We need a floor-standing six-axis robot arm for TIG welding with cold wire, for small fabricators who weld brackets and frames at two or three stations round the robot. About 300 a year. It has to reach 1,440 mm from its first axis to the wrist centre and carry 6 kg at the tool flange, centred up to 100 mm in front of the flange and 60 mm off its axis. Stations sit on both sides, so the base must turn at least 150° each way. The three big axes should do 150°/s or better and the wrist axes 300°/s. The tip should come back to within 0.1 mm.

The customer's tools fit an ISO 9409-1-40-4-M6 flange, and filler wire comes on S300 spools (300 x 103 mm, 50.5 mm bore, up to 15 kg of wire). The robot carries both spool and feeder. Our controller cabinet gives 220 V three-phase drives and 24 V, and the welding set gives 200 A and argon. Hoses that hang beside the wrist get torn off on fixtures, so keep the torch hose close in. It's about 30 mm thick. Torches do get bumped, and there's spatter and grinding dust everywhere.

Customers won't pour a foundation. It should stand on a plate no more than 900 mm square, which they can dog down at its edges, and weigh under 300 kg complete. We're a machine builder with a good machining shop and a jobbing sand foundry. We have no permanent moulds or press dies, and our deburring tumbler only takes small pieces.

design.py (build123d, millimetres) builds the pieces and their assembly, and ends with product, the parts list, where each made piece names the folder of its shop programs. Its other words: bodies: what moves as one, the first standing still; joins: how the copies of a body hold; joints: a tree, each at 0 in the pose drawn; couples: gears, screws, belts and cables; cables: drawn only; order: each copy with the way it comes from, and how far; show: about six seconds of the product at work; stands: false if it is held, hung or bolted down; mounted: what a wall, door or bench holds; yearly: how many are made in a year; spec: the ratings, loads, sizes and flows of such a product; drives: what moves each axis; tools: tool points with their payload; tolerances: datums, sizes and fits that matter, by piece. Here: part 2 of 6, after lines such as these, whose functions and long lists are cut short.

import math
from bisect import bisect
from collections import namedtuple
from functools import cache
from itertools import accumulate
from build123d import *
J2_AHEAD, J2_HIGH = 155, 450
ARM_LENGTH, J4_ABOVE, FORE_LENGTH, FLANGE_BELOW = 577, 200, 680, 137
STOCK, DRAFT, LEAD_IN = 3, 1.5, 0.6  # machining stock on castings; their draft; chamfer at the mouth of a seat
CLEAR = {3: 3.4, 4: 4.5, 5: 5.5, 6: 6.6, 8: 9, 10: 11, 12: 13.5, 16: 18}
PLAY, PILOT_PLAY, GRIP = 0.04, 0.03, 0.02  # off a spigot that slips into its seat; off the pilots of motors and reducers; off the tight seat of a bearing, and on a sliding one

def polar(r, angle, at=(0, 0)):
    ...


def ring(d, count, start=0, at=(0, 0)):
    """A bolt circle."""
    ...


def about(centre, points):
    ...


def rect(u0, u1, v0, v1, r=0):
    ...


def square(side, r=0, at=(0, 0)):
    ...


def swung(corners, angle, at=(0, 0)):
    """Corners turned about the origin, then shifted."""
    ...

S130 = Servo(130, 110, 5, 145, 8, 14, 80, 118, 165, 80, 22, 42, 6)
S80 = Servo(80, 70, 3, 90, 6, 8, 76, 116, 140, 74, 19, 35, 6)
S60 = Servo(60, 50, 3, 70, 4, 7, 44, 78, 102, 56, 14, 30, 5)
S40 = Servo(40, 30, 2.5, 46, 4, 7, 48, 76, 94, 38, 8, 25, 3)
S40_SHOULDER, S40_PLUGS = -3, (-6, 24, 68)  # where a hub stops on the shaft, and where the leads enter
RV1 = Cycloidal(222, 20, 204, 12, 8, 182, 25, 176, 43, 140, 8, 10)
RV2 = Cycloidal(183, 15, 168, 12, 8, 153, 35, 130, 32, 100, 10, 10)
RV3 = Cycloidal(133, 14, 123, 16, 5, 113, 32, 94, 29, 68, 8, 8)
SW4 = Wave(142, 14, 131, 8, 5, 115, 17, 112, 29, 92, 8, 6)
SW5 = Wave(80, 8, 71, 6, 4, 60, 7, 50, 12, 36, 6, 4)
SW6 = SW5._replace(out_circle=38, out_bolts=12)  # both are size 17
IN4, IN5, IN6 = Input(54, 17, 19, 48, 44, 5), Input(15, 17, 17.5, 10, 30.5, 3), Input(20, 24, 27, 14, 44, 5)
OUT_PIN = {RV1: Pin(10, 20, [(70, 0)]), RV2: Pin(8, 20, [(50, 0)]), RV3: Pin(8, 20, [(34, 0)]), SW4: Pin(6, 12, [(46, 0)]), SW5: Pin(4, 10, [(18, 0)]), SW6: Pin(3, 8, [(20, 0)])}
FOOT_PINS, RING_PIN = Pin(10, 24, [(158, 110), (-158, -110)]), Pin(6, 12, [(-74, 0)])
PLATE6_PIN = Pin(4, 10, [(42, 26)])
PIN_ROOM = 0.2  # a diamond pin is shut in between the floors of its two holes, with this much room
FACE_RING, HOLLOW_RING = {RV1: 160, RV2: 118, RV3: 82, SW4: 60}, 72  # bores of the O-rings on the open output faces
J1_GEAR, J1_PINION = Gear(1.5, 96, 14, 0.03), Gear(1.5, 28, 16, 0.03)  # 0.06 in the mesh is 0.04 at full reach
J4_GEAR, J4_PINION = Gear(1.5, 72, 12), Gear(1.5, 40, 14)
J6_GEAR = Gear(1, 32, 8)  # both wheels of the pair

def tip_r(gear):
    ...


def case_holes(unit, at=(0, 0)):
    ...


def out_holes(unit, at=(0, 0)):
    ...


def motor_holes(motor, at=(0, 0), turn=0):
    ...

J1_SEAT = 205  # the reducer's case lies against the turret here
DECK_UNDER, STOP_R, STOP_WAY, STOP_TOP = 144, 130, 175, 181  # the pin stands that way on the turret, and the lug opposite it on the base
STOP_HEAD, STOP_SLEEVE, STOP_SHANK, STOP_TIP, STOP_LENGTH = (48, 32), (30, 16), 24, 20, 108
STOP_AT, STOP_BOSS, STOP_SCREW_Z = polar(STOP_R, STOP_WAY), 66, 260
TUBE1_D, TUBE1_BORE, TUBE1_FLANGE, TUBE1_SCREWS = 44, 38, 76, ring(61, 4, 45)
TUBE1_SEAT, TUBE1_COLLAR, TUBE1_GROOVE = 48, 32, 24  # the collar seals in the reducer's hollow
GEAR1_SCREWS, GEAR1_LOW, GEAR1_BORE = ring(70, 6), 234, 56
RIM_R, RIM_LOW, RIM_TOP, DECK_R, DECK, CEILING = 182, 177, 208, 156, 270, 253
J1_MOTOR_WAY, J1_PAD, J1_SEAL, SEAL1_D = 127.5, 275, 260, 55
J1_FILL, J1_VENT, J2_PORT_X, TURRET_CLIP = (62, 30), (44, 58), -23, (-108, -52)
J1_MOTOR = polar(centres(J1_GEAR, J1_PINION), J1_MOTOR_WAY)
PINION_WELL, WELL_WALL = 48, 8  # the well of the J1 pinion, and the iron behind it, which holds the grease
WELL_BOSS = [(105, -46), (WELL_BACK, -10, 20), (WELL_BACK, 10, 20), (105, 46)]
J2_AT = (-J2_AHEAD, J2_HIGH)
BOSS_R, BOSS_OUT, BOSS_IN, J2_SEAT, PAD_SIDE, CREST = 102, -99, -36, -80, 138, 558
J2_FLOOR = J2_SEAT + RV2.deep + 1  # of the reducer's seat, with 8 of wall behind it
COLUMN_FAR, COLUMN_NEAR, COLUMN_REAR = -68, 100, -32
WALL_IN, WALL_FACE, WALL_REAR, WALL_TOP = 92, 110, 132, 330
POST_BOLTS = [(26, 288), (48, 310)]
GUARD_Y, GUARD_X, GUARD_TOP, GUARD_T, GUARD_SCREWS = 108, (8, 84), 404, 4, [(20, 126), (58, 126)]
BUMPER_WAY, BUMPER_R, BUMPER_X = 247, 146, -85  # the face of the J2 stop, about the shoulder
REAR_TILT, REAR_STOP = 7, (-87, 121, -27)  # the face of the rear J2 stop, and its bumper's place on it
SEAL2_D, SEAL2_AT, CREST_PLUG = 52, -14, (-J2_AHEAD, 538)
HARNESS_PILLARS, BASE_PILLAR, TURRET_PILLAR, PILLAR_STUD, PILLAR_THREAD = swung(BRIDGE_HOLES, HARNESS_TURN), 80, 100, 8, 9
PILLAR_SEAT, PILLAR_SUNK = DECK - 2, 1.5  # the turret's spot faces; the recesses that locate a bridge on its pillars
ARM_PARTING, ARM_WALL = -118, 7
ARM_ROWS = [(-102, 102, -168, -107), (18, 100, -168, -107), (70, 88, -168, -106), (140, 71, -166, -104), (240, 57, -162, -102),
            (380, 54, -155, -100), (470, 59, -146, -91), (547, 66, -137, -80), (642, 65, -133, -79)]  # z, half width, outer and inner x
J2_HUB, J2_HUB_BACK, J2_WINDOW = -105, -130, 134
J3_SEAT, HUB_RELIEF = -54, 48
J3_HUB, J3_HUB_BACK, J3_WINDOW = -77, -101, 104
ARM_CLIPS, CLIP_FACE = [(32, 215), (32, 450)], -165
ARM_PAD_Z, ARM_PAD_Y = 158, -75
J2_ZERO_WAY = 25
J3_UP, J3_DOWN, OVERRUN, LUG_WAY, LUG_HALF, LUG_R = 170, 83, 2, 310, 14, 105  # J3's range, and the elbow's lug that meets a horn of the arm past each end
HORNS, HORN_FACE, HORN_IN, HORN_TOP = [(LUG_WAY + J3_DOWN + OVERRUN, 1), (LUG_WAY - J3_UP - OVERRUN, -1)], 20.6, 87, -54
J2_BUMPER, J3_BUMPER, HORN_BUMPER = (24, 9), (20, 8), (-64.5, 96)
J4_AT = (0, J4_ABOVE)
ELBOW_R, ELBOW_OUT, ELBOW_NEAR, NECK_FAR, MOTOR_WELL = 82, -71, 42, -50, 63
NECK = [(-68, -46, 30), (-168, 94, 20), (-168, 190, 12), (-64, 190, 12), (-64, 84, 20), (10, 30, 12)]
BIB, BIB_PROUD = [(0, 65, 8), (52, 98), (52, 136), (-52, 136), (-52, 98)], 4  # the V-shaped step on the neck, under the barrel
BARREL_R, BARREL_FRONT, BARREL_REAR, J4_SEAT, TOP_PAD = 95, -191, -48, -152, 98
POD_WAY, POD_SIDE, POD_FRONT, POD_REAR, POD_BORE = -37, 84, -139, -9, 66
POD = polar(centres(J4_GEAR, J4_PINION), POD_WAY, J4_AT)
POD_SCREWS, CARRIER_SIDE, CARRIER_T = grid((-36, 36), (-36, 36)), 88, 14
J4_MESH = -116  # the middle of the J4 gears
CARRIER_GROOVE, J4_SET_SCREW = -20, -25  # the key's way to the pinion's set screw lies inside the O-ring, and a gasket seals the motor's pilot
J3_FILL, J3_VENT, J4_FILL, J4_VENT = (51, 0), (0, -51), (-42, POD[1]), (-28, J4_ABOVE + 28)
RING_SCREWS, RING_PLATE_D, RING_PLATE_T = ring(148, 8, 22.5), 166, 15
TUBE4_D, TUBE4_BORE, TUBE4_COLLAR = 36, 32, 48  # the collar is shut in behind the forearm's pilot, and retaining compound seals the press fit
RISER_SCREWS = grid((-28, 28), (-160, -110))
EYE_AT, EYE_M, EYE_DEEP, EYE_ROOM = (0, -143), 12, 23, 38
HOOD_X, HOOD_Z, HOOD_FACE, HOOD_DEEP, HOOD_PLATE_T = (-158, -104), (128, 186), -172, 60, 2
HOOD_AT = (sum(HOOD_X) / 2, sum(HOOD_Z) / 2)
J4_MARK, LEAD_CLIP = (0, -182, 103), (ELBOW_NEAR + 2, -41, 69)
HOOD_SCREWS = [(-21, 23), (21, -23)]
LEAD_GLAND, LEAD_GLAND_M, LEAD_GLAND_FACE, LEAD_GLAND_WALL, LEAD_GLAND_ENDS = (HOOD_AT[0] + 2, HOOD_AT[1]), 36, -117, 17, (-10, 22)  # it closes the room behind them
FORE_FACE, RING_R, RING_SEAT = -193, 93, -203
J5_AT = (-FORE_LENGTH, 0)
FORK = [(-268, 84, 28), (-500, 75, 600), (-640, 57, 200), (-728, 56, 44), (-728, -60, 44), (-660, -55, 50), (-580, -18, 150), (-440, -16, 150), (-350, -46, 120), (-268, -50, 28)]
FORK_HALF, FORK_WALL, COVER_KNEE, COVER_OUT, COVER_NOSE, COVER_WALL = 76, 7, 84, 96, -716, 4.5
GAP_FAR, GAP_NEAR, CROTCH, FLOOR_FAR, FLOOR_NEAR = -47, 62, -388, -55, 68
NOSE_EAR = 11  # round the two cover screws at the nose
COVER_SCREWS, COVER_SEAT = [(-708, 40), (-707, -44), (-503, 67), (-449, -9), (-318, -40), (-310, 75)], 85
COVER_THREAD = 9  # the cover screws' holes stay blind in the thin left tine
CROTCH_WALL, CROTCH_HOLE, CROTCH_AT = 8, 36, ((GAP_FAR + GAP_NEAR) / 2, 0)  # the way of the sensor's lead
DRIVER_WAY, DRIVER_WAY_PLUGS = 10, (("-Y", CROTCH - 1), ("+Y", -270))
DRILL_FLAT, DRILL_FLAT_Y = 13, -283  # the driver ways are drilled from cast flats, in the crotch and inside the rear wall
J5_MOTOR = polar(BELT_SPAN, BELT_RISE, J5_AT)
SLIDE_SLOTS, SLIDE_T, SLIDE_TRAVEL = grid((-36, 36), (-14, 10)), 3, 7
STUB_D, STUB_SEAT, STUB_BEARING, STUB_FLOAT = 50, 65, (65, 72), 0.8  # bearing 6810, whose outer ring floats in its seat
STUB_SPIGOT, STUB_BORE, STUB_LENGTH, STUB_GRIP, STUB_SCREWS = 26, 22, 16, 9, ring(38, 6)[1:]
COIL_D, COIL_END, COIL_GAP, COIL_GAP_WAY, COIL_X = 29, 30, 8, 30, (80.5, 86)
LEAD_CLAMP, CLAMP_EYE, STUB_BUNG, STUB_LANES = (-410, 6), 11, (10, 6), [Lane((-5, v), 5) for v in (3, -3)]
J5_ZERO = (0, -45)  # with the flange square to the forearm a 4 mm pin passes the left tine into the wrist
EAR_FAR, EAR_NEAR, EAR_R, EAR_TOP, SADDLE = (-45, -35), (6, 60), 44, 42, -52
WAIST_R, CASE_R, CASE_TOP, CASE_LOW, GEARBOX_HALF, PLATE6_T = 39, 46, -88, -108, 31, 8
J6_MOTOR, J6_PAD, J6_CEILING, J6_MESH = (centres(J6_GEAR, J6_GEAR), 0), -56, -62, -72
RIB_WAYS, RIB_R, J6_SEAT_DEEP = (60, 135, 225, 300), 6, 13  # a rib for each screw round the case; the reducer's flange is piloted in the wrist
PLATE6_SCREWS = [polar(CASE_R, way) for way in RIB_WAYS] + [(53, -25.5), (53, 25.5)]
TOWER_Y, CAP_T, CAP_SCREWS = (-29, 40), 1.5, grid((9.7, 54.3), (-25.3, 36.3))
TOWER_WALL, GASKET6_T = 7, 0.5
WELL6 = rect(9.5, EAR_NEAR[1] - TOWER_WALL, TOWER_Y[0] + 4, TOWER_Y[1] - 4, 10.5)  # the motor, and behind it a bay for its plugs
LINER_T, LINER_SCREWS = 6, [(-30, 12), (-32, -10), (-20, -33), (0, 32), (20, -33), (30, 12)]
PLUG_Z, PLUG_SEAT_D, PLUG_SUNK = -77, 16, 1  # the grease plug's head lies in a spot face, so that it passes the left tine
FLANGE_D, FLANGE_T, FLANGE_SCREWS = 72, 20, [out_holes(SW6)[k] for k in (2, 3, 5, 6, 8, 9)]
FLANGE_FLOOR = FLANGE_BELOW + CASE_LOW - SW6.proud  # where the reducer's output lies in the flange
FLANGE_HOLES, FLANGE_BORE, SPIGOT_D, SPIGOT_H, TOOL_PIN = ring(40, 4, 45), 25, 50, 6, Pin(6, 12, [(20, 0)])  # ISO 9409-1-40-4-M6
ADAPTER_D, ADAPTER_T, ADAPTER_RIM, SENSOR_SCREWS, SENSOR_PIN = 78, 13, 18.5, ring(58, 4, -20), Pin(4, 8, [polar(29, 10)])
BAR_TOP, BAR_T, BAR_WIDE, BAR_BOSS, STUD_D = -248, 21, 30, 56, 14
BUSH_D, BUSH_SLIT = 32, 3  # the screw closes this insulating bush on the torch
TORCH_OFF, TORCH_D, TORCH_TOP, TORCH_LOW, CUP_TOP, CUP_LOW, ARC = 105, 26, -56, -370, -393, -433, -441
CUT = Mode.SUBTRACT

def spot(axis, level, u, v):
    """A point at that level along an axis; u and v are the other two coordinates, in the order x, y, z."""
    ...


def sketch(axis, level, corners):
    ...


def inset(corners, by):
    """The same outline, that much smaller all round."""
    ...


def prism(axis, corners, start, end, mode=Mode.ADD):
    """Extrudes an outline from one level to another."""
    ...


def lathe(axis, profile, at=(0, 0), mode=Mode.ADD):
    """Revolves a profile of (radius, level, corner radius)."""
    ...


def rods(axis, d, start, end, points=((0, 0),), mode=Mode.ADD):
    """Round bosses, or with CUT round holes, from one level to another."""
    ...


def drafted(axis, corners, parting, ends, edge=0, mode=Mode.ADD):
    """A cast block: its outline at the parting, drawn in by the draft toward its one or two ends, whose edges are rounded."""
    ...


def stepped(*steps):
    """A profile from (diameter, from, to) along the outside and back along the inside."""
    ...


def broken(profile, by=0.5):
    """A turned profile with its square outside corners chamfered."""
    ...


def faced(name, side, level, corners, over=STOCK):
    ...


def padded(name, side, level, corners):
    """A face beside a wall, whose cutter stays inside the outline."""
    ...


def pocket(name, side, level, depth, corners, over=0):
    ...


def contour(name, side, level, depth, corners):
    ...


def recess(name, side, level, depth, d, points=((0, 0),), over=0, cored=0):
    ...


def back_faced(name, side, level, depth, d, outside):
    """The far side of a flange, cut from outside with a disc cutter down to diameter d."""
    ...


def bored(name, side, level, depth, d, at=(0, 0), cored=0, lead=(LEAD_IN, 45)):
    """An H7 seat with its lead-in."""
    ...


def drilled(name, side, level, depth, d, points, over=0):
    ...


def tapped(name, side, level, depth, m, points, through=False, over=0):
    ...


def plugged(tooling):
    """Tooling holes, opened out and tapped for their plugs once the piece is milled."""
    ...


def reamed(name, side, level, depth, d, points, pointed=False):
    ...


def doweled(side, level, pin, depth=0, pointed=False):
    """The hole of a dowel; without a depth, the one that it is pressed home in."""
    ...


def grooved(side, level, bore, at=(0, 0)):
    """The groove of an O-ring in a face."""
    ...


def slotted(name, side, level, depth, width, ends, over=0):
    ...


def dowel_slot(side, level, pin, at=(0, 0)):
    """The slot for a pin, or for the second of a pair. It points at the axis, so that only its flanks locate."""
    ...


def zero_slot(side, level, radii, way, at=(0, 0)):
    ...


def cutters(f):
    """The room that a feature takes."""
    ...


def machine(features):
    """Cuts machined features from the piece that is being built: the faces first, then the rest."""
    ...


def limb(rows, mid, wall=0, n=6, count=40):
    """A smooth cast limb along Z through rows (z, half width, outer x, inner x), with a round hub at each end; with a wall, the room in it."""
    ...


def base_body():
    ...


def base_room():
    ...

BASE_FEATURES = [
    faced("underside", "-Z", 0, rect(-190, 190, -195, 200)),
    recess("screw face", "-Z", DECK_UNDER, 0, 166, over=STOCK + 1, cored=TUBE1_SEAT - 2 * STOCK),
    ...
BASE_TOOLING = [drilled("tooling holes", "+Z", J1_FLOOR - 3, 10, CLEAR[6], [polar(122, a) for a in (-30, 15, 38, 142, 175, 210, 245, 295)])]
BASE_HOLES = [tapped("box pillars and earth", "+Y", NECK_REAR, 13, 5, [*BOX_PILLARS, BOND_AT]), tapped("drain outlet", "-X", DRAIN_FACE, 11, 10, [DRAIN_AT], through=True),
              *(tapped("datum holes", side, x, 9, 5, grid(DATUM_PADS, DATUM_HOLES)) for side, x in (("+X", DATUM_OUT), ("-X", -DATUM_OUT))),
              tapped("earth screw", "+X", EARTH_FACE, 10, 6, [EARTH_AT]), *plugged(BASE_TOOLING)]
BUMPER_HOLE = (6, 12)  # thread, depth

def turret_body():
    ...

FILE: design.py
@cache
def turret_room():
    seat_low = J1_SEAT - STOCK
    with BuildPart() as p:
        lathe("Z", [(0, RIM_LOW - 30), (RIM_R - 12, RIM_LOW - 30), (RIM_R - 12, RIM_TOP - 6, 5), (DECK_R, RIM_TOP - 2, 6), (DECK_R - 9, DECK - 11, 8), (122, DECK - 11, 8), (119, seat_low),
                    (RV1.spigot / 2 - STOCK, seat_low), (RV1.spigot / 2 - STOCK, CEILING, 6), (20, CEILING), (20, J1_PAD + 25), (0, J1_PAD + 25)])
        prism("Z", swung(WELL_BOSS, J1_MOTOR_WAY), seat_low, DECK, CUT)
        rods("Z", STOP_BOSS, J1_PAD - STOP_HEAD[1] - 5, DECK, [STOP_AT], CUT)
        rods("Z", STOP_HEAD[0] - 2 * STOCK, RIM_LOW, J1_PAD + 25, [STOP_AT])
        with BuildPart(mode=Mode.PRIVATE) as column:
            prism("Z", [(COLUMN_FAR + 9, -170, 8), (18, -170, 12), (COLUMN_NEAR - 10, -106, 16), (COLUMN_NEAR - 10, COLUMN_REAR - 11, 8), (COLUMN_FAR + 9, COLUMN_REAR - 32, 8)], DECK + 6, 350)
            fillet(column.faces().filter_by(Plane.XY).edges(), 6)
        add(column.part)
        prism("X", rect(-134, -72, DECK + 12, 338, 14), COLUMN_FAR - 25, COLUMN_FAR + 20)  # harness windows
        prism("Y", rect(-10, 70, DECK + 16, 342, 14), COLUMN_REAR - 36, COLUMN_REAR + 8)
        lathe("X", [(0, BOSS_OUT - 25), (RV2.d / 2 - 2, BOSS_OUT - 25), (RV2.d / 2 - 2, J2_SEAT - STOCK), (RV2.spigot / 2 - STOCK, J2_SEAT - STOCK), (RV2.spigot / 2 - STOCK, J2_FLOOR - STOCK),
                    (58, J2_FLOOR - STOCK), (57, -19), (S130.pilot / 2 - STOCK, -19), (S130.pilot / 2 - STOCK, 25), (0, 25)], J2_AT)
    return p.part


TURRET_FEATURES = [
    faced("rim", "-Z", RIM_LOW, square(2 * RIM_R + 6, RIM_R)),
    recess("case face", "-Z", J1_SEAT, 0, RV1.d + 6, over=24, cored=RV1.spigot - 2 * STOCK),
    bored("J1 reducer seat", "-Z", J1_SEAT, RV1.deep + 2, RV1.spigot, cored=RV1.spigot - 2 * STOCK),
    tapped("J1 case screws", "-Z", J1_SEAT, 18, RV1.bolt, case_holes(RV1)),
    zero_slot("-Z", RIM_LOW, (RIM_R - 14, RIM_R + 2), 270),
    padded("J1 motor pad", "+Z", J1_PAD, swung(square(S130.flange + 8, 26), J1_MOTOR_WAY, J1_MOTOR)),
    bored("J1 motor pilot", "+Z", J1_PAD, S130.pilot_h + 1, S130.pilot, J1_MOTOR),
    recess("pinion well", "+Z", J1_PAD - S130.pilot_h - 1, 38, PINION_WELL, [J1_MOTOR]),
    bored("tube seal seat", "+Z", J1_PAD, J1_PAD - J1_SEAL, SEAL1_D, cored=40),
    recess("tube way", "+Z", J1_SEAL, J1_SEAL - CEILING + 2, TUBE1_D + 3, cored=40),
    bored("stop pin seat", "+Z", J1_PAD, STOP_HEAD[1], STOP_HEAD[0], STOP_AT, cored=STOP_HEAD[0] - 2 * STOCK),
    tapped("J1 motor screws", "+Z", J1_PAD, 15, S130.screw, motor_holes(S130, J1_MOTOR, J1_MOTOR_WAY)),
    tapped("guard screws", "+Z", DECK, 10, 6, GUARD_SCREWS),
    recess("pillar spot faces", "+Z", DECK, DECK - PILLAR_SEAT, 14, HARNESS_PILLARS, over=STOCK),
    tapped("harness pillars", "+Z", PILLAR_SEAT, PILLAR_THREAD, 6, HARNESS_PILLARS),
    tapped("J1 grease ways", "+Z", DECK, DECK - CEILING, 6, [J1_FILL, J1_VENT], through=True),
    faced("crest", "+Z", CREST, rect(BOSS_OUT - 2, BOSS_IN + 6, -J2_AHEAD - 30, -J2_AHEAD + 30)),
    tapped("J2 vent", "+Z", J2_HIGH + PAD_SIDE / 2, 16, 6, [(J2_PORT_X, -J2_AHEAD)], through=True),
    pocket("J2 motor pad", "+X", 0, 0, square(PAD_SIDE + 4, 16, J2_AT), STOCK + 1),
    bored("J2 motor pilot", "+X", 0, 20, S130.pilot, J2_AT, cored=S130.pilot - 2 * STOCK),
    tapped("J2 motor screws", "+X", 0, 19, S130.screw, motor_holes(S130, J2_AT)),
    pocket("post face", "+X", WALL_FACE, 0, rect(0, 76, DECK + 1, WALL_TOP + 14, 11), 11),
    tapped("post bolts", "+X", WALL_FACE, WALL_FACE - WALL_IN + 2, 10, POST_BOLTS, through=True),
    recess("boss face", "-X", BOSS_OUT, 0, 2 * BOSS_R + 4, [J2_AT], over=STOCK + 1, cored=RV2.d - 4),
    recess("case recess", "-X", BOSS_OUT, J2_SEAT - BOSS_OUT, RV2.d + 3, [J2_AT], cored=RV2.spigot - 2 * STOCK),
    bored("J2 reducer seat", "-X", J2_SEAT, J2_FLOOR - J2_SEAT, RV2.spigot, J2_AT, cored=104),
    tapped("J2 case screws", "-X", J2_SEAT, 18, RV2.bolt, case_holes(RV2, J2_AT)),
    zero_slot("-X", BOSS_OUT, (BOSS_R - 10, BOSS_R + 2), J2_ZERO_WAY, J2_AT)]
TURRET_TOOLING = [drilled("tooling holes", "+Z", DECK, 11, CLEAR[6], [(-116, -68), (-129, -38), (2, 134), (34, 130), (129, 37), (132, 20)])]
TURRET_HOLES = [tapped("J2 grease way", "+Y", PAD_SIDE / 2 - J2_AHEAD, 16, 6, [(J2_PORT_X, J2_HIGH)], through=True), tapped("clip screw", "+Z", DECK, 11, 6, [TURRET_CLIP]),
                tapped("crest plug", "+X", BOSS_IN + 3, 8, 10, [CREST_PLUG]), tapped("stop screw", "-X", STOP_AT[0] - STOP_BOSS / 2 - 1, 11, 6, [(STOP_AT[1], STOP_SCREW_Z)], through=True, over=1),
                *plugged(TURRET_TOOLING)]
BUMPER = Plane(spot("X", BUMPER_X, *polar(BUMPER_R, BUMPER_WAY, J2_AT)), (1, 0, 0), spot("X", 0, *polar(1, BUMPER_WAY - 90)))
REAR_BUMPER = Plane(Pos(0, *J2_AT) * Rot(REAR_TILT, 0, 0) * Pos(*REAR_STOP))


@cache
def arm_body():
    with BuildPart() as p:
        add(limb(ARM_ROWS, ARM_PARTING))
        lathe("X", [(0, ARM_PARTING), (97, ARM_PARTING), (96, J2_HUB + STOCK), (0, J2_HUB + STOCK)])
        lathe("X", [(0, ARM_PARTING + 6), (62, ARM_PARTING + 6), (61, J3_HUB + STOCK), (0, J3_HUB + STOCK)], (0, ARM_LENGTH))
        fillet(p.edges(Select.NEW), 8)
        for z, face, floor in ((0, J2_HUB, J2_SEAT - RV2.proud), (ARM_LENGTH, J3_HUB, J3_SEAT - RV3.proud)):
            lathe("X", [(0, floor - 1), (HUB_RELIEF / 2 - 1, floor - 1), (HUB_RELIEF / 2, face + STOCK), (0, face + STOCK)], (0, z), CUT)
        for sy in (-1, 1):
            drafted("X", [(sy * 12, 113, 3), (sy * 30, 111, 3), (sy * 36, 165, 3), (sy * 20, 168, 3)], -108, [-80], 2)  # stop lugs
            fillet(p.edges(Select.NEW), 5)
        drafted("X", rect(ARM_PAD_Y, -55, ARM_PAD_Z - 20, ARM_PAD_Z + 20, 3), ARM_PARTING, [-158, -108], 1.5)
        fillet(p.edges(Select.NEW), 3)
        for at in ARM_CLIPS:
            lathe("X", [(0, -142), (12, -142), (10, CLIP_FACE - STOCK), (0, CLIP_FACE - STOCK)], at)
            fillet(p.edges(Select.NEW), 6)
        with BuildPart(mode=Mode.PRIVATE) as horns:  # J3 stops
            for way, hand in HORNS:
                outline = [(50, hand * HORN_FACE, 3), (109, hand * HORN_FACE, 3), (98, hand * 48, 8), (28, hand * 48, 3)]
                drafted("X", swung(outline, way, (0, ARM_LENGTH)), ARM_PARTING, [ARM_PARTING - 5, HORN_TOP])
            lathe("X", [(0, J3_HUB - 4), (HORN_IN - 1, J3_HUB - 4, 6), (HORN_IN, HORN_TOP + 1), (0, HORN_TOP + 1)], (0, ARM_LENGTH), CUT)
        add(horns.part)
    return p.part


@cache
def arm_room():
    with BuildPart() as p:
        add(limb(ARM_ROWS, ARM_PARTING - 1, ARM_WALL, n=5))
        for window, back, face, z in ((J2_WINDOW, J2_HUB_BACK, J2_HUB, 0), (J3_WINDOW, J3_HUB_BACK, J3_HUB, ARM_LENGTH)):
            lathe("X", [(0, -195), (window / 2, -195), (window / 2 - 1, back + 5), (0, back + 5)], (0, z))
            lathe("X", [(0, back + 1), (HUB_RELIEF / 2 - 1, back + 1), (HUB_RELIEF / 2, back - STOCK), (window / 2 + 1, back - STOCK), (window / 2 + 8, face), (0, face)], (0, z), CUT)
        for at in ARM_CLIPS:
            lathe("X", [(0, -170), (13, -170), (10, -142), (0, -142)], at, CUT)
    return p.part


ARM_FEATURES = [
    recess("shoulder face", "+X", J2_HUB, 0, 200, over=STOCK + 1, cored=HUB_RELIEF - 3),
    bored("J2 output seat", "+X", J2_HUB, J2_HUB - J2_SEAT + RV2.proud, RV2.out, cored=HUB_RELIEF - 3),
    recess("elbow face", "+X", J3_HUB, 0, 144, [(0, ARM_LENGTH)], over=STOCK + 1, cored=HUB_RELIEF - 3),
    bored("J3 output seat", "+X", J3_HUB, J3_HUB - J3_SEAT + RV3.proud, RV3.out, (0, ARM_LENGTH), cored=HUB_RELIEF - 3),
    grooved("+X", J2_SEAT - RV2.proud, FACE_RING[RV2]),
    grooved("+X", J3_SEAT - RV3.proud, FACE_RING[RV3], (0, ARM_LENGTH)),
    dowel_slot("+X", J2_SEAT - RV2.proud, OUT_PIN[RV2]),
    dowel_slot("+X", J3_SEAT - RV3.proud, OUT_PIN[RV3], (0, ARM_LENGTH)),
    zero_slot("+X", J2_HUB, (BOSS_R - 10, BOSS_R + 4), J2_ZERO_WAY),
    zero_slot("+X", J3_HUB, (58, 68), 0, (0, ARM_LENGTH)),
    recess("J2 screw face", "-X", J2_HUB_BACK, 0, J2_WINDOW - 10, over=STOCK + 1, cored=HUB_RELIEF - 3),
    recess("J3 screw face", "-X", J3_HUB_BACK, 0, J3_WINDOW - 6, [(0, ARM_LENGTH)], over=STOCK + 1, cored=HUB_RELIEF - 3),
    recess("clip faces", "-X", CLIP_FACE, 0, 26, ARM_CLIPS, over=STOCK + 1)]
ARM_TOOLING = [drilled("tooling holes", "+X", face, face - back, CLEAR[6], ring(14, 2, 0, (0, z))) for face, back, z in ((J2_HUB, J2_HUB_BACK, 0), (J3_HUB, J3_HUB_BACK, ARM_LENGTH))]
ARM_HOLES = [
    *(tapped("grease outlets", "-X", f.level - f.depth + 1, 16, 8, f.shape, through=True) for f in ARM_TOOLING),  # the tooling holes, opened out
    drilled("J2 output screws", "+X", J2_SEAT - RV2.proud, J2_SEAT - RV2.proud - J2_HUB_BACK, CLEAR[RV2.out_bolt], out_holes(RV2)),
    drilled("J3 output screws", "+X", J3_SEAT - RV3.proud, J3_SEAT - RV3.proud - J3_HUB_BACK, CLEAR[RV3.out_bolt], out_holes(RV3, (0, ARM_LENGTH))),
    tapped("clip screws", "-X", CLIP_FACE, 12, 6, ARM_CLIPS),
    tapped("pad holes", "-Y", ARM_PAD_Y + 0.8, 7, 4, [(-148, ARM_PAD_Z - 10), (-148, ARM_PAD_Z + 10)], over=1)]
HORN_SEAT = HORN_FACE + (HORN_BUMPER[0] - ARM_PARTING) * math.tan(math.radians(DRAFT))
HORN_BUMPERS = [Plane(Pos(0, 0, ARM_LENGTH) * Rot(way, 0, 0) * Pos(*HORN_BUMPER, hand * HORN_SEAT) * Rot(0, 90 + hand * (90 - DRAFT), 0)) for way, hand in HORNS]

@cache
def elbow_body():
    front = BARREL_FRONT - STOCK
    with BuildPart() as p:
        lathe("Y", [(0, front), (BARREL_R, front), (BARREL_R, -160, 10), (BARREL_R - 3, -150, 10), (BARREL_R - 3, -112, 70), (62, BARREL_REAR, 16), (0, BARREL_REAR)], J4_AT)
        drafted("X", NECK, 0, [NECK_FAR, ELBOW_NEAR], 9)
        fillet(p.edges(Select.NEW), 8)
        with BuildPart(mode=Mode.PRIVATE) as pod:
            prism("Y", square(POD_SIDE, 30, POD), POD_FRONT, POD_REAR + STOCK)
            fillet(pod.faces().sort_by(Axis.Y)[0].edges(), 12)
        add(pod.part)
        fillet(p.edges(Select.NEW), 6)
        lathe("X", [(0, ELBOW_OUT - STOCK), (ELBOW_R - 1, ELBOW_OUT - STOCK), (ELBOW_R + 1, 0), (ELBOW_R - 0.5, ELBOW_NEAR - 2, 6), (0, ELBOW_NEAR - 2)])
        fillet(p.edges(Select.NEW), 8)
        prism("Y", square(CARRIER_SIDE, 9, POD), POD_REAR - 16, POD_REAR + STOCK)
        fillet(p.edges(Select.NEW), 5)
        drafted("X", [(-66, 58, 5), (60, 48, 20), (138, 56, 5), (138, 82, 5), (-66, 82, 5)], 0, [-38, ELBOW_NEAR + 2], 3)  # tail over the J3 motor
        fillet(p.edges(Select.NEW), 5)
        drafted("X", rect(-30, 24, -94, -70, 6), 0, [-16, 18], 3)
        fillet(p.edges(Select.NEW), 6)
        drafted("X", swung(rect(70, LUG_R + 1.5, -LUG_HALF - 1.5, LUG_HALF + 1.5, 5), LUG_WAY), 0, [ELBOW_OUT + 1])  # J3 stop lug
        drafted("X", rect(-176, -94, J4_ABOVE + 60, J4_ABOVE + TOP_PAD + STOCK, 5), 0, [-42, 42], 3)  # feeder pad
        fillet(p.edges(Select.NEW), 6)
        drafted("X", rect(HOOD_FACE - 6, -112, HOOD_Z[0] - 2, HOOD_Z[1] + 2, 9), -46, [HOOD_X[0]], 4)  # boss of the cable hood
        fillet(p.edges(Select.NEW), 5)
        with BuildPart(mode=Mode.PRIVATE) as bib:
            drafted("X", inset(NECK, -BIB_PROUD), 0, [NECK_FAR + 3, ELBOW_NEAR - 3], 7)
            prism("Y", BIB, BARREL_FRONT, POD_FRONT, Mode.INTERSECT)
        add(bib.part)
        prism("Z", rect(-16, 16, BARREL_FRONT - STOCK, HOOD_FACE), J4_MARK[2], J4_MARK[2] + 10)  # pad of the zero mark
    return p.part


@cache
def elbow_room():
    with BuildPart() as p:
        lathe("Y", [(0, BARREL_FRONT - 25), (RING_PLATE_D / 2, BARREL_FRONT - 25), (RING_PLATE_D / 2, -179), (SW4.d / 2, -179), (SW4.d / 2, J4_SEAT - STOCK), (SW4.spigot / 2 - STOCK, J4_SEAT - STOCK),
                    (SW4.spigot / 2 - STOCK, -134), (BARREL_R - 12, -134, 8), (BARREL_R - 12, -112, 12), (58, BARREL_REAR - 13, 12), (16, BARREL_REAR - 13), (16, BARREL_REAR + 20), (0, BARREL_REAR + 20)], J4_AT)
        prism("Z", rect(-44, 44, -140, -98, 8), J4_ABOVE + 74, J4_ABOVE + TOP_PAD, CUT)
        lathe("Y", [(0, POD_FRONT + 9), (POD_BORE / 2 + 2, POD_FRONT + 9, 4), (POD_BORE / 2 + 2, POD_REAR - 20), (POD_BORE / 2 - STOCK, POD_REAR - 14), (POD_BORE / 2 - STOCK, POD_REAR + 25), (0, POD_REAR + 25)], POD)
        lathe("X", [(0, ELBOW_OUT - 25), (RV3.d / 2 - 2, ELBOW_OUT - 25), (RV3.d / 2 - 2, J3_SEAT - STOCK), (RV3.spigot / 2 - STOCK, J3_SEAT - STOCK), (RV3.spigot / 2 - STOCK, -23),
                    (38, -23), (37, -14), (13, -14), (13, STOCK), (MOTOR_WELL, STOCK), (MOTOR_WELL + 2, 70), (0, 70)])
        prism("X", [(-87, -8, 3), (-155, 92, 6), (-70, 98, 6), (-66, 64, 6), (-80, 40, 30)], NECK_FAR - 20, ELBOW_NEAR - 8)  # the neck's hollow
        prism("Y", rect(-6, 6, -30, 8, 5.9), -122, -86)
        prism("X", rect(66, 126, 63, 74, 4), 10, ELBOW_NEAR + 20)
        prism("Y", rect(HOOD_X[0] + 9, HOOD_X[1] - 4, HOOD_Z[0] + 10, HOOD_Z[1] - 10, 8), HOOD_FACE - 25, LEAD_GLAND_FACE - LEAD_GLAND_WALL)
        rods("Y", LEAD_GLAND_M - 8, HOOD_FACE, -90, [LEAD_GLAND])
    return p.part


ELBOW_FEATURES = [
    recess("J3 motor face", "+X", 0, 0, 2 * MOTOR_WELL - 6, over=STOCK + 1, cored=26),
    bored("J3 motor pilot", "+X", 0, 15, S80.pilot, cored=26),
    tapped("J3 motor screws", "+X", 0, 14, S80.screw, motor_holes(S80)),
    tapped("J4 grease way", "+X", POD[0] + POD_SIDE / 2, 9, 6, [J4_FILL], through=True),
    recess("boss face", "-X", ELBOW_OUT, 0, 2 * ELBOW_R + 2, over=STOCK + 1, cored=RV3.d - 4),
    recess("case recess", "-X", ELBOW_OUT, J3_SEAT - ELBOW_OUT, RV3.d + 3, cored=RV3.spigot - 2 * STOCK),
    bored("J3 reducer seat", "-X", J3_SEAT, RV3.deep + 2, RV3.spigot, cored=64),
    tapped("J3 case screws", "-X", J3_SEAT, 14, RV3.bolt, case_holes(RV3)),
    zero_slot("-X", ELBOW_OUT, (ELBOW_R - 10, ELBOW_R + 2), 0),
    recess("ring face", "-Y", BARREL_FRONT, 0, 2 * BARREL_R + 8, [J4_AT], over=STOCK + 1, cored=RING_PLATE_D),
    recess("plate recess", "-Y", BARREL_FRONT, 15, RING_PLATE_D + 4, [J4_AT], cored=SW4.d),
    recess("case recess", "-Y", BARREL_FRONT + 15, J4_SEAT - BARREL_FRONT - 15, SW4.d + 4, [J4_AT], cored=SW4.spigot - 2 * STOCK),
    bored("J4 reducer seat", "-Y", J4_SEAT, 19, SW4.spigot, J4_AT, cored=SW4.spigot - 2 * STOCK),
    tapped("J4 case screws", "-Y", J4_SEAT, 12, SW4.bolt, case_holes(SW4, J4_AT)),
    zero_slot("-Y", BARREL_FRONT, (BARREL_R - 11, BARREL_R + 4), 270, J4_AT),
    pocket("hood face", "-Y", HOOD_FACE, 0, rect(HOOD_X[0] - 8, HOOD_X[1] + 4, HOOD_Z[0] - 10, HOOD_Z[1] + 10, 10.5), 7),
    tapped("hood screws", "-Y", HOOD_FACE, 10, 4, about(HOOD_AT, HOOD_SCREWS)),
    pocket("pod face", "+Y", POD_REAR, 0, square(CARRIER_SIDE + 6, 11, POD), STOCK + 1),
    bored("carrier seat", "+Y", POD_REAR, 20, POD_BORE, POD, cored=POD_BORE - 2 * STOCK),
    tapped("carrier screws", "+Y", POD_REAR, 12, 5, about(POD, POD_SCREWS)),
    bored("tube seal seat", "+Y", BARREL_REAR, 8, 47, J4_AT, cored=32),
    recess("tube way", "+Y", BARREL_REAR - 8, 6, TUBE4_D + 3, [J4_AT], cored=32),
    recess("gland face", "+Y", LEAD_GLAND_FACE, 0, 48, [LEAD_GLAND], over=5, cored=LEAD_GLAND_M - 8),
    tapped("lead gland", "+Y", LEAD_GLAND_FACE, LEAD_GLAND_WALL, LEAD_GLAND_M, [LEAD_GLAND], through=True),
    faced("feeder pad", "+Z", J4_ABOVE + TOP_PAD, rect(-44, 44, -178, -92), 4),
    tapped("riser screws", "+Z", J4_ABOVE + TOP_PAD, 13, 6, RISER_SCREWS),
    tapped("lifting eye", "+Z", J4_ABOVE + TOP_PAD, EYE_DEEP, EYE_M, [EYE_AT])]
ELBOW_HOLES = [tapped("J3 grease ways", "+X", 0, -J3_SEAT - RV3.deep - 2, 6, [J3_FILL, J3_VENT], through=True), tapped("J4 vent", "+Y", BARREL_REAR, 14, 6, [J4_VENT], through=True)]


@cache
def forearm_body():
    face = FORE_FACE + STOCK
    with BuildPart() as p:
        drafted("X", inset(FORK, -2), 0, [-FORK_HALF - STOCK, FORK_HALF + STOCK])
        for at in COVER_SCREWS[:2]:
            lathe("X", [(0, -FORK_HALF - STOCK), (NOSE_EAR, -FORK_HALF - STOCK), (NOSE_EAR + 2, 0), (NOSE_EAR, FORK_HALF + STOCK), (0, FORK_HALF + STOCK)], at)
        lathe("Y", [(0, face), (RING_R, face), (RING_R - 1, RING_SEAT - 1.5, 2), (58, RING_SEAT - 4, 16), (51, -280), (0, -280)])
        prism("Y", rect(2 - RING_R, RING_R - 2, -120, 120), face, FORK[3][0] - 10, Mode.INTERSECT)  # flats that it lies on in the fixture
    return p.part


def tray(sign, floor):
    """The hollow in the side of a tine, with the bosses of the cover screws."""
    with BuildPart() as p:
        prism("X", inset(FORK, FORK_WALL - 1), floor, sign * (FORK_HALF + 20))
        rods("X", 13, floor, sign * (FORK_HALF + 20), COVER_SCREWS, CUT)
    return p.part


@cache
def forearm_room():
    with BuildPart() as p:
        prism("Z", [(GAP_FAR, -750), (GAP_NEAR, -750), (GAP_NEAR, CROTCH, 34), (GAP_FAR, CROTCH, 34)], -80, 105)
        prism("X", [(-277, 76, 20), (CROTCH + CROTCH_WALL, 73, 4), (CROTCH + CROTCH_WALL, -28, 4), (-350, -38, 60), (-277, -42, 20)], GAP_FAR, GAP_NEAR)
        rods("Y", DRILL_FLAT, DRILL_FLAT_Y, FORK[0][0], RING_SCREWS[1:3], CUT)
        for flat in (CROTCH, DRILL_FLAT_Y):
            rods("Y", DRILL_FLAT, flat - DRILL_FLAT, flat, RING_SCREWS[1:3])
        lathe("Y", [(0, FORE_FACE + 25), (22, FORE_FACE + 25), (22, -212), (48, -218, 8), (43, -285), (0, -285)])
        rods("Y", CROTCH_HOLE, CROTCH - 10, CROTCH + 15, [CROTCH_AT])
        add(tray(-1, FLOOR_FAR - STOCK))
        add(tray(1, FLOOR_NEAR))
        prism("X", rect(J5_MOTOR[0] - 25, J5_MOTOR[0] + 29.5, J5_MOTOR[1] - 22, J5_MOTOR[1] + 22, 5), FLOOR_FAR - 6, GAP_FAR + 2)
        rods("X", 30, GAP_NEAR - 2, FLOOR_NEAR + 2, [(-320, 0)])
        rods("X", 76, GAP_NEAR, FORK_HALF + STOCK, [J5_AT], CUT)
        rods("X", 52, -FORK_HALF, FORK_HALF + 10, [J5_AT])
    return p.part


FOREARM_FEATURES = [
    faced("right cover face", "-X", -FORK_HALF, rect(-734, -262, -66, 90)),
    recess("J5 reducer face", "-X", FLOOR_FAR, 0, SW5.d + 2, [J5_AT], over=STOCK + 1, cored=52),
    bored("J5 reducer seat", "-X", FLOOR_FAR, GAP_FAR - FLOOR_FAR + 1, SW5.spigot, J5_AT, cored=52),
    tapped("J5 case screws", "-X", FLOOR_FAR, GAP_FAR - FLOOR_FAR, SW5.bolt, case_holes(SW5, J5_AT), through=True),
    pocket("motor plate face", "-X", FLOOR_FAR, 0, rect(J5_MOTOR[0] - 49, J5_MOTOR[0] + 49, J5_MOTOR[1] - 24, J5_MOTOR[1] + 22, 5.5), 22),
    tapped("motor plate screws", "-X", FLOOR_FAR, 10, 4, about(J5_MOTOR, SLIDE_SLOTS)),
    tapped("right cover screws", "-X", -FORK_HALF, COVER_THREAD, 4, COVER_SCREWS),
    faced("left cover face", "+X", FORK_HALF, rect(-734, -262, -66, 90)),
    bored("bearing seat", "+X", FORK_HALF, FORK_HALF - STUB_BEARING[0] + STUB_FLOAT, STUB_SEAT + GRIP, J5_AT, cored=52),
    recess("stub way", "+X", STUB_BEARING[0], 4, 61, [J5_AT], cored=52),
    reamed("zero hole", "+X", FLOOR_NEAR, FLOOR_NEAR - GAP_NEAR + 1, 4, about(J5_AT, [J5_ZERO])),
    tapped("lead clamp", "+X", FLOOR_NEAR, 10, 4, [LEAD_CLAMP], through=True),
    tapped("left cover screws", "+X", FORK_HALF, COVER_THREAD, 4, COVER_SCREWS),
    faced("flange", "+Y", FORE_FACE, square(2 * RING_R + 4, RING_R)),
    bored("pilot", "+Y", FORE_FACE, 6.2, 60, cored=44),
    doweled("+Y", FORE_FACE, RING_PIN, FORE_FACE - RING_SEAT + 1),
    zero_slot("+Y", FORE_FACE, (RING_R - 6, RING_R + 2), 270),
    back_faced("screw face", "+Y", RING_SEAT, 8, 136, 2 * RING_R),
    drilled("ring screws", "+Y", FORE_FACE, FORE_FACE - RING_SEAT + 3, CLEAR[6], RING_SCREWS)]
FOREARM_TOOLING = [drilled("tooling holes", side, level, abs(level - inner), CLEAR[6], [(-286, -14), (-300, -28), (-346, -22), (-364, -10), (-556, 48), (-580, 46), (-604, 40), (-600, 12)])
                   for side, level, inner in (("-X", FLOOR_FAR - STOCK, GAP_FAR), ("+X", FLOOR_NEAR, GAP_NEAR))]
# A long bit reaches the two upper ring screws from the fork's gap; the four at the sides take a ball-end bit, 11 degrees off, before the covers go on
FOREARM_HOLES = [drilled("driver ways", "-Y", CROTCH - 10, FORK[0][0] - CROTCH + 14, DRIVER_WAY, RING_SCREWS[1:3]), *plugged(FOREARM_TOOLING)]
CROWN = [(max(y, COVER_NOSE), z, r - 5 * (y < COVER_NOSE)) for y, z, r in FORK]


def cover_body(sign):
    """The fork cover on the side of that sign."""
    with BuildPart() as p:
        loft([sketch("X", sign * x, inset(shape, by)) for x, shape, by in ((FORK_HALF - STOCK, FORK, -0.1), (COVER_KNEE, FORK, 0.3), (COVER_OUT, CROWN, 11))], ruled=True)
        fillet(p.edges().filter_by_position(Axis.X, *sorted((sign * (COVER_KNEE - 0.1), sign * (COVER_OUT + 1)))).filter_by(lambda e: e.bounding_box().size.X < 0.01), 7)
        for at in COVER_SCREWS[:2]:
            lathe("X", [(0, sign * (FORK_HALF - STOCK)), (NOSE_EAR, sign * (FORK_HALF - STOCK)), (NOSE_EAR - 0.5, sign * (COVER_KNEE + 6), 2.5), (0, sign * (COVER_KNEE + 6))], at)
    return p.part


def cover_room(sign):
    start = FORK_HALF - 20
    with BuildPart() as p:
        loft([sketch("X", sign * x, inset(shape, by)) for x, shape, by in ((start, FORK, 5.9), (FORK_HALF - STOCK, FORK, 5.2), (COVER_KNEE - 2, FORK, 5.8), (COVER_OUT - COVER_WALL, CROWN, 13))], ruled=True)
        for at in COVER_SCREWS:
            lathe("X", [(0, sign * start), (8, sign * start), (7.2, sign * (FORK_HALF - STOCK)), (10, sign * COVER_OUT), (0, sign * COVER_OUT)], at, CUT)
    return p.part


def cover_features(sign):
    inner, outer = ("-X", "+X")[::sign]
    return [faced("joint face", inner, sign * FORK_HALF, rect(-734, -262, -66, 90)),
            drilled("screw holes", inner, sign * FORK_HALF, COVER_OUT - FORK_HALF, CLEAR[4], COVER_SCREWS),
            recess("screw pockets", outer, sign * COVER_OUT, COVER_OUT - COVER_SEAT, 12, COVER_SCREWS)]


@cache
def wrist_body():
    low, top = CASE_LOW - STOCK, EAR_TOP + STOCK
    with BuildPart() as p:
        drafted("Y", rect(EAR_NEAR[0] - 2.5, EAR_NEAR[1] + STOCK, SADDLE - 10, top, 3), 0, TOWER_Y)
        prism("X", [(-EAR_R, top, 42), (-EAR_R, -24, 50), (-GEARBOX_HALF - 1, SADDLE - 10), (GEARBOX_HALF + 1, SADDLE - 10), (EAR_R, -24, 50), (EAR_R, top, 42)], EAR_FAR[0] - STOCK, EAR_FAR[1] + 2)
        lathe("Z", [(0, SADDLE + 2), (WAIST_R + 3, SADDLE + 2, 3), (WAIST_R + 3, -64), (WAIST_R, -67), (WAIST_R + 3, -70), (WAIST_R + 3, -76), (WAIST_R, -79), (WAIST_R + 3, -82),
                    (WAIST_R + 3, CASE_TOP + 1), (CASE_R, CASE_TOP, 2), (CASE_R, low), (0, low)])
        prism("Z", rect(10, EAR_NEAR[1] + STOCK, -GEARBOX_HALF, GEARBOX_HALF, 5), low, SADDLE)
        for at in PLATE6_SCREWS[:len(RIB_WAYS)]:
            lathe("Z", [(0, low), (RIB_R, low), (RIB_R, CASE_TOP - 2.5, 3), (0, CASE_TOP - 2.5)], at)
    return p.part


@cache
def wrist_room():
    with BuildPart() as p:
        prism("Z", inset(WELL6, 2), J6_PAD + STOCK, EAR_TOP + 20)
        prism("Z", rect(-20, J6_MOTOR[0] + 20, -20, 20, 6), CASE_LOW - 20, J6_CEILING - STOCK)
        lathe("Z", [(0, CASE_LOW - 20), (SW6.d / 2 - STOCK, CASE_LOW - 20), (SW6.d / 2 - STOCK, -98), (30, -98), (30, -82), (0, -82)])
        rods("Z", 24, J6_CEILING - 5, J6_PAD + 5, [J6_MOTOR])
    return p.part


WRIST_FEATURES = [
    faced("underside", "-Z", CASE_LOW, rect(-50, 66, -50, 50)),
    bored("J6 reducer seat", "-Z", CASE_LOW, J6_SEAT_DEEP, SW6.d, cored=58),
    pocket("gear well", "-Z", CASE_LOW, J6_CEILING - CASE_LOW, rect(-22, J6_MOTOR[0] + 22, -21.5, 21.5, 6.5)),
    bored("J6 motor pilot", "-Z", J6_CEILING, J6_PAD - J6_CEILING + 1, S40.pilot, J6_MOTOR, cored=24),
    drilled("J6 motor screws", "-Z", J6_CEILING, J6_PAD - J6_CEILING + STOCK, CLEAR[4], motor_holes(S40, J6_MOTOR)[::2]),
    tapped("gear plate screws", "-Z", CASE_LOW, 10, 4, PLATE6_SCREWS),
    doweled("-Z", CASE_LOW, PLATE6_PIN, 6),
    faced("top of the ears", "+Z", EAR_TOP, rect(-52, 66, -48, 48)),
    pocket("hose gap", "+Z", EAR_TOP, EAR_TOP - SADDLE, rect(EAR_FAR[1], EAR_NEAR[0], -58, 58, 10.5)),
    pocket("motor well", "+Z", EAR_TOP, EAR_TOP - J6_PAD, WELL6),
    tapped("cap screws", "+Z", EAR_TOP, 8, 3, CAP_SCREWS),
    faced("left face", "+X", EAR_NEAR[1], rect(-48, 48, CASE_LOW - 2, EAR_TOP + 2)),
    bored("stub pilot", "+X", EAR_NEAR[1], TOWER_WALL + 1, STUB_SPIGOT),
    pocket("way of the leads", "+X", EAR_NEAR[1], 14, rect(0, 33, -5.6, 5.6, 4.5)),
    reamed("zero hole", "+X", EAR_NEAR[1], 4, 4, [J5_ZERO]),
    drilled("driver holes", "+X", EAR_NEAR[1], EAR_NEAR[1] - EAR_NEAR[0], 4.2, out_holes(SW5)),
    tapped("stub screws", "+X", EAR_NEAR[1], TOWER_WALL + 2, 4, STUB_SCREWS, through=True),
    recess("grease plug seat", "+X", EAR_NEAR[1], PLUG_SUNK, PLUG_SEAT_D, [(0, PLUG_Z)]),
    tapped("grease plug", "+X", EAR_NEAR[1] - PLUG_SUNK, 7 - PLUG_SUNK, 10, [(0, PLUG_Z)], through=True),
    pocket("right face", "-X", EAR_FAR[0], 0, rect(-58, 58, -68, 56, 10.5), STOCK + 1),
    bored("J5 output seat", "-X", EAR_FAR[0], 2, SW5.out),
    drilled("J5 output screws", "-X", EAR_FAR[0] + 2, 8, CLEAR[SW5.out_bolt], out_holes(SW5)),
    doweled("-X", EAR_FAR[0] + 2, OUT_PIN[SW5], 9),
    recess("liner screw pockets", "-X", EAR_FAR[0], 4, 6.5, LINER_SCREWS),
    drilled("liner screws", "-X", EAR_FAR[0] + 4, EAR_FAR[1] - EAR_FAR[0] - 4, CLEAR[3], LINER_SCREWS)]


def slanted_thread(face, m, depth):
    add([face * solid for cut in cutters(tapped("thread", "+Z", 0, depth, m, [(0, 0)], over=1)) for solid in cut.solids()], mode=CUT)


def make_base():
    with BuildPart() as p:
        add(base_body())
        add(base_room(), mode=CUT)
        machine(BASE_FEATURES + BASE_TOOLING + BASE_HOLES)
    return p.part


def make_turret():
    with BuildPart() as p:
        add(turret_body())
        add(turret_room(), mode=CUT)
        machine(TURRET_FEATURES + TURRET_TOOLING + TURRET_HOLES)
        slanted_thread(BUMPER, *BUMPER_HOLE)
        slanted_thread(REAR_BUMPER, *BUMPER_HOLE)
    return p.part


def make_lower_arm():
    with BuildPart() as p:
        add(arm_body())
        add(arm_room(), mode=CUT)
        machine(ARM_FEATURES + ARM_TOOLING + ARM_HOLES)
        for face in HORN_BUMPERS:
            slanted_thread(face, *BUMPER_HOLE)
    return p.part


def make_elbow():
    with BuildPart() as p:
        add(elbow_body())
        add(elbow_room(), mode=CUT)
        machine(ELBOW_FEATURES + ELBOW_HOLES)
    return p.part


def make_forearm():
    with BuildPart() as p:
        add(forearm_body())
        add(forearm_room(), mode=CUT)
        machine(FOREARM_FEATURES + FOREARM_TOOLING + FOREARM_HOLES)
    return p.part


def make_left_cover():
    with BuildPart() as p:
        add(cover_body(1))
        add(cover_room(1), mode=CUT)
        machine(cover_features(1))
    return p.part


def make_right_cover():
    with BuildPart() as p:
        add(cover_body(-1))
        add(cover_room(-1), mode=CUT)
        machine(cover_features(-1))
    return p.part


def make_wrist():
    with BuildPart() as p:
        add(wrist_body())
        add(wrist_room(), mode=CUT)
        machine(WRIST_FEATURES)
    return p.part


# ================================================================ turned pieces: a profile about Z, and the features that follow on mill or drill
def gear_d(gear):
    return 2 * tip_r(gear)


J1_PINION_LOW = -S130.shaft_l
J1_PINION_PROFILE = broken(stepped((gear_d(J1_PINION), J1_PINION_LOW, J1_PINION_LOW + J1_PINION.width), (34, J1_PINION_LOW + J1_PINION.width, -10), (S130.shaft, -10, J1_PINION_LOW)))
J1_PINION_FEATURES = [tapped("set screw", "+Y", 17, 7, 5, [(0, -18)], through=True)]
J1_GEAR_PROFILE = broken(stepped((gear_d(J1_GEAR), 0, J1_GEAR.width), (122, J1_GEAR.width, 7), (GEAR1_BORE, 7, 0)))
J1_GEAR_FEATURES = [drilled("screw holes", "+Z", 7, 7, CLEAR[5], GEAR1_SCREWS)]
TUBE1_LENGTH = J1_SEAL + 11 - DECK_UNDER
TUBE1_PROFILE = broken(stepped((TUBE1_FLANGE, -6, 0), (TUBE1_SEAT - PLAY, 0, TUBE1_COLLAR), (TUBE1_D - PLAY, TUBE1_COLLAR, TUBE1_LENGTH), (TUBE1_BORE, TUBE1_LENGTH, -6)), 0.7)
TUBE1_FEATURES = [drilled("screw holes", "-Z", -6, 6, CLEAR[5], TUBE1_SCREWS)]
J4_GEAR_PROFILE = broken(stepped((66, -11, 0), (gear_d(J4_GEAR), 0, J4_GEAR.width), (IN4.shaft, J4_GEAR.width, -11)))
J4_GEAR_FEATURES = [tapped("set screw", "+Y", 33, 10, 5, [(0, -5.5)], through=True)]
J4_MOTOR_FACE = POD_REAR + CARRIER_T
J4_PINION_LOW, J4_BEARING, J4_JOURNAL = J4_MESH - J4_PINION.width / 2 - J4_MOTOR_FACE, (-100, -88), 25  # bearing 6005-2RS

J4_PINION_PROFILE = broken(stepped((gear_d(J4_PINION), J4_PINION_LOW, J4_PINION_LOW + J4_PINION.width), (30, J4_PINION_LOW + J4_PINION.width, J4_BEARING[0]), (J4_JOURNAL, *J4_BEARING),
                                   (24, J4_BEARING[1], -6), (S60.shaft, -6, -34), (0, -34, J4_PINION_LOW)))
J4_KEYWAY = (-30.5, -6)
J4_PINION_FEATURES = [drilled("chip room of the keyway", "+X", 12, 6.5, 6, [(0, J4_KEYWAY[0])]), tapped("set screw", "+Y", 12, 6, 4, [(0, J4_SET_SCREW)], through=True)]
CARRIER_PROFILE = broken(stepped((56, J4_BEARING[0], -32), (POD_BORE - PLAY, -32, -CARRIER_T), (120, -CARRIER_T, 0), (S60.pilot, 0, -4), (42, -4, J4_BEARING[1]), (47 - GRIP, J4_BEARING[1], J4_BEARING[0])))
CARRIER_FEATURES = [contour("flange", "+Z", 0, CARRIER_T + 0.5, square(CARRIER_SIDE, 9)), drilled("pod screws", "+Z", 0, CARRIER_T, CLEAR[5], POD_SCREWS),
                    tapped("motor screws", "+Z", 0, 10, S60.screw, motor_holes(S60))]
CARRIER_HOLES = [drilled("way for the key", "-X", -POD_BORE / 2, 14, 6, [(0, J4_SET_SCREW)])]
RING_PLATE_PROFILE = broken(stepped((60 - PLAY, -4, 0), (RING_PLATE_D, 0, RING_PLATE_T), (SW4.out, RING_PLATE_T, RING_PLATE_T - 3), (TUBE4_D, RING_PLATE_T - 3, -4)))
RING_PLATE_FEATURES = [recess("screw pockets", "-Z", 0, 6.5, 11, out_holes(SW4)), drilled("output screws", "-Z", 6.5, 5.5, CLEAR[SW4.out_bolt], out_holes(SW4)),
                       doweled("-Z", 0, RING_PIN), doweled("+Z", RING_PLATE_T - 3, OUT_PIN[SW4], OUT_PIN[SW4].length / 2 + PIN_ROOM),
                       grooved("+Z", RING_PLATE_T - 3, FACE_RING[SW4]), tapped("forearm screws", "-Z", 0, RING_PLATE_T, 6, RING_SCREWS, through=True)]
TUBE4_LENGTH = BARREL_REAR + 2 - FORE_FACE
TUBE4_PROFILE = broken(stepped((TUBE4_COLLAR, -6, -4), (TUBE4_D + 0.05, -4, RING_PLATE_T - 3), (TUBE4_D - PLAY, RING_PLATE_T + 2, TUBE4_LENGTH), (TUBE4_BORE, TUBE4_LENGTH, -6)), 0.4)
STUB_PROFILE = broken(stepped((STUB_SPIGOT - PLAY, -2, 0), (STUB_D, 0, STUB_BEARING[1] - EAR_NEAR[1]), (54, STUB_BEARING[1] - EAR_NEAR[1], STUB_LENGTH),
                              (COIL_D, STUB_LENGTH, COIL_END), (STUB_BORE, COIL_END, -2)))
STUB_FEATURES = [recess("screw pockets", "+Z", STUB_LENGTH, STUB_LENGTH - STUB_GRIP, 8, STUB_SCREWS), drilled("screw holes", "+Z", STUB_GRIP, STUB_GRIP, CLEAR[4], STUB_SCREWS),
                 pocket("gap in the drum", "+Z", COIL_END, COIL_END - STUB_LENGTH, swung(rect(COIL_GAP, COIL_GAP + 10, -18, 18, 4.5), COIL_GAP_WAY))]
J6_GEAR_PROFILE = broken(stepped((28, -9, 0), (gear_d(J6_GEAR), 0, J6_GEAR.width), (IN6.shaft, J6_GEAR.width, -9)), 0.3)
J6_GEAR_FEATURES = [tapped("set screw", "+Y", 14, 8, 3, [(0, -4.5)], through=True)]
J6_NOSE = J6_PAD + GASKET6_T + S40_SHOULDER - J6_MESH
J6_PINION_PROFILE = broken(stepped((19, -9, 0), (gear_d(J6_GEAR), 0, J6_GEAR.width), (16, J6_GEAR.width, J6_NOSE), (S40.shaft, J6_NOSE, -9)), 0.3)
J6_PINION_FEATURES = [tapped("set screw", "+Y", 9.5, 6.5, 3, [(0, -4.5)], through=True)]
FLANGE_PROFILE = broken(stepped((SPIGOT_D - PILOT_PLAY, 0, SPIGOT_H), (FLANGE_D, SPIGOT_H, FLANGE_T), (SW6.out, FLANGE_T, FLANGE_FLOOR), (FLANGE_BORE, FLANGE_FLOOR, 0)))
FLANGE_FEATURES = [recess("screw pockets", "-Z", 0, 11, 7.5, FLANGE_SCREWS), drilled("output screws", "-Z", 11, FLANGE_FLOOR - 11, CLEAR[SW6.out_bolt], FLANGE_SCREWS),
                   tapped("tool screws", "-Z", 0, 12, 6, FLANGE_HOLES), doweled("-Z", 0, TOOL_PIN, TOOL_PIN.length / 2 + PIN_ROOM), doweled("-Z", 0, OUT_PIN[SW6], FLANGE_FLOOR + 1),
                   zero_slot("+Z", FLANGE_T, (FLANGE_D / 2 - 2, FLANGE_D / 2 + 2), 180)]
ADAPTER_PROFILE = broken(stepped((ADAPTER_D, 0, ADAPTER_RIM), (SPIGOT_D, ADAPTER_RIM, ADAPTER_T), (16, ADAPTER_T, 0)), 1)
ADAPTER_FEATURES = [recess("screw pockets", "-Z", 0, 7, 11, FLANGE_HOLES), drilled("flange screws", "-Z", 7, ADAPTER_T - 7, CLEAR[6], FLANGE_HOLES),
                    tapped("sensor screws", "-Z", 0, 11, 4, SENSOR_SCREWS), doweled("-Z", 0, SENSOR_PIN), doweled("+Z", ADAPTER_T, TOOL_PIN)]
BUSH_PROFILE = broken(stepped((BUSH_D - PLAY, 0, BAR_T), (BUSH_D + 4, BAR_T, BAR_T + 2), (TORCH_D, BAR_T + 2, 0)))
BUSH_FEATURES = [slotted("slit", "+Y", BUSH_D / 2 + 2, 6, BUSH_SLIT, [(0, -2), (0, BAR_T + 4)])]
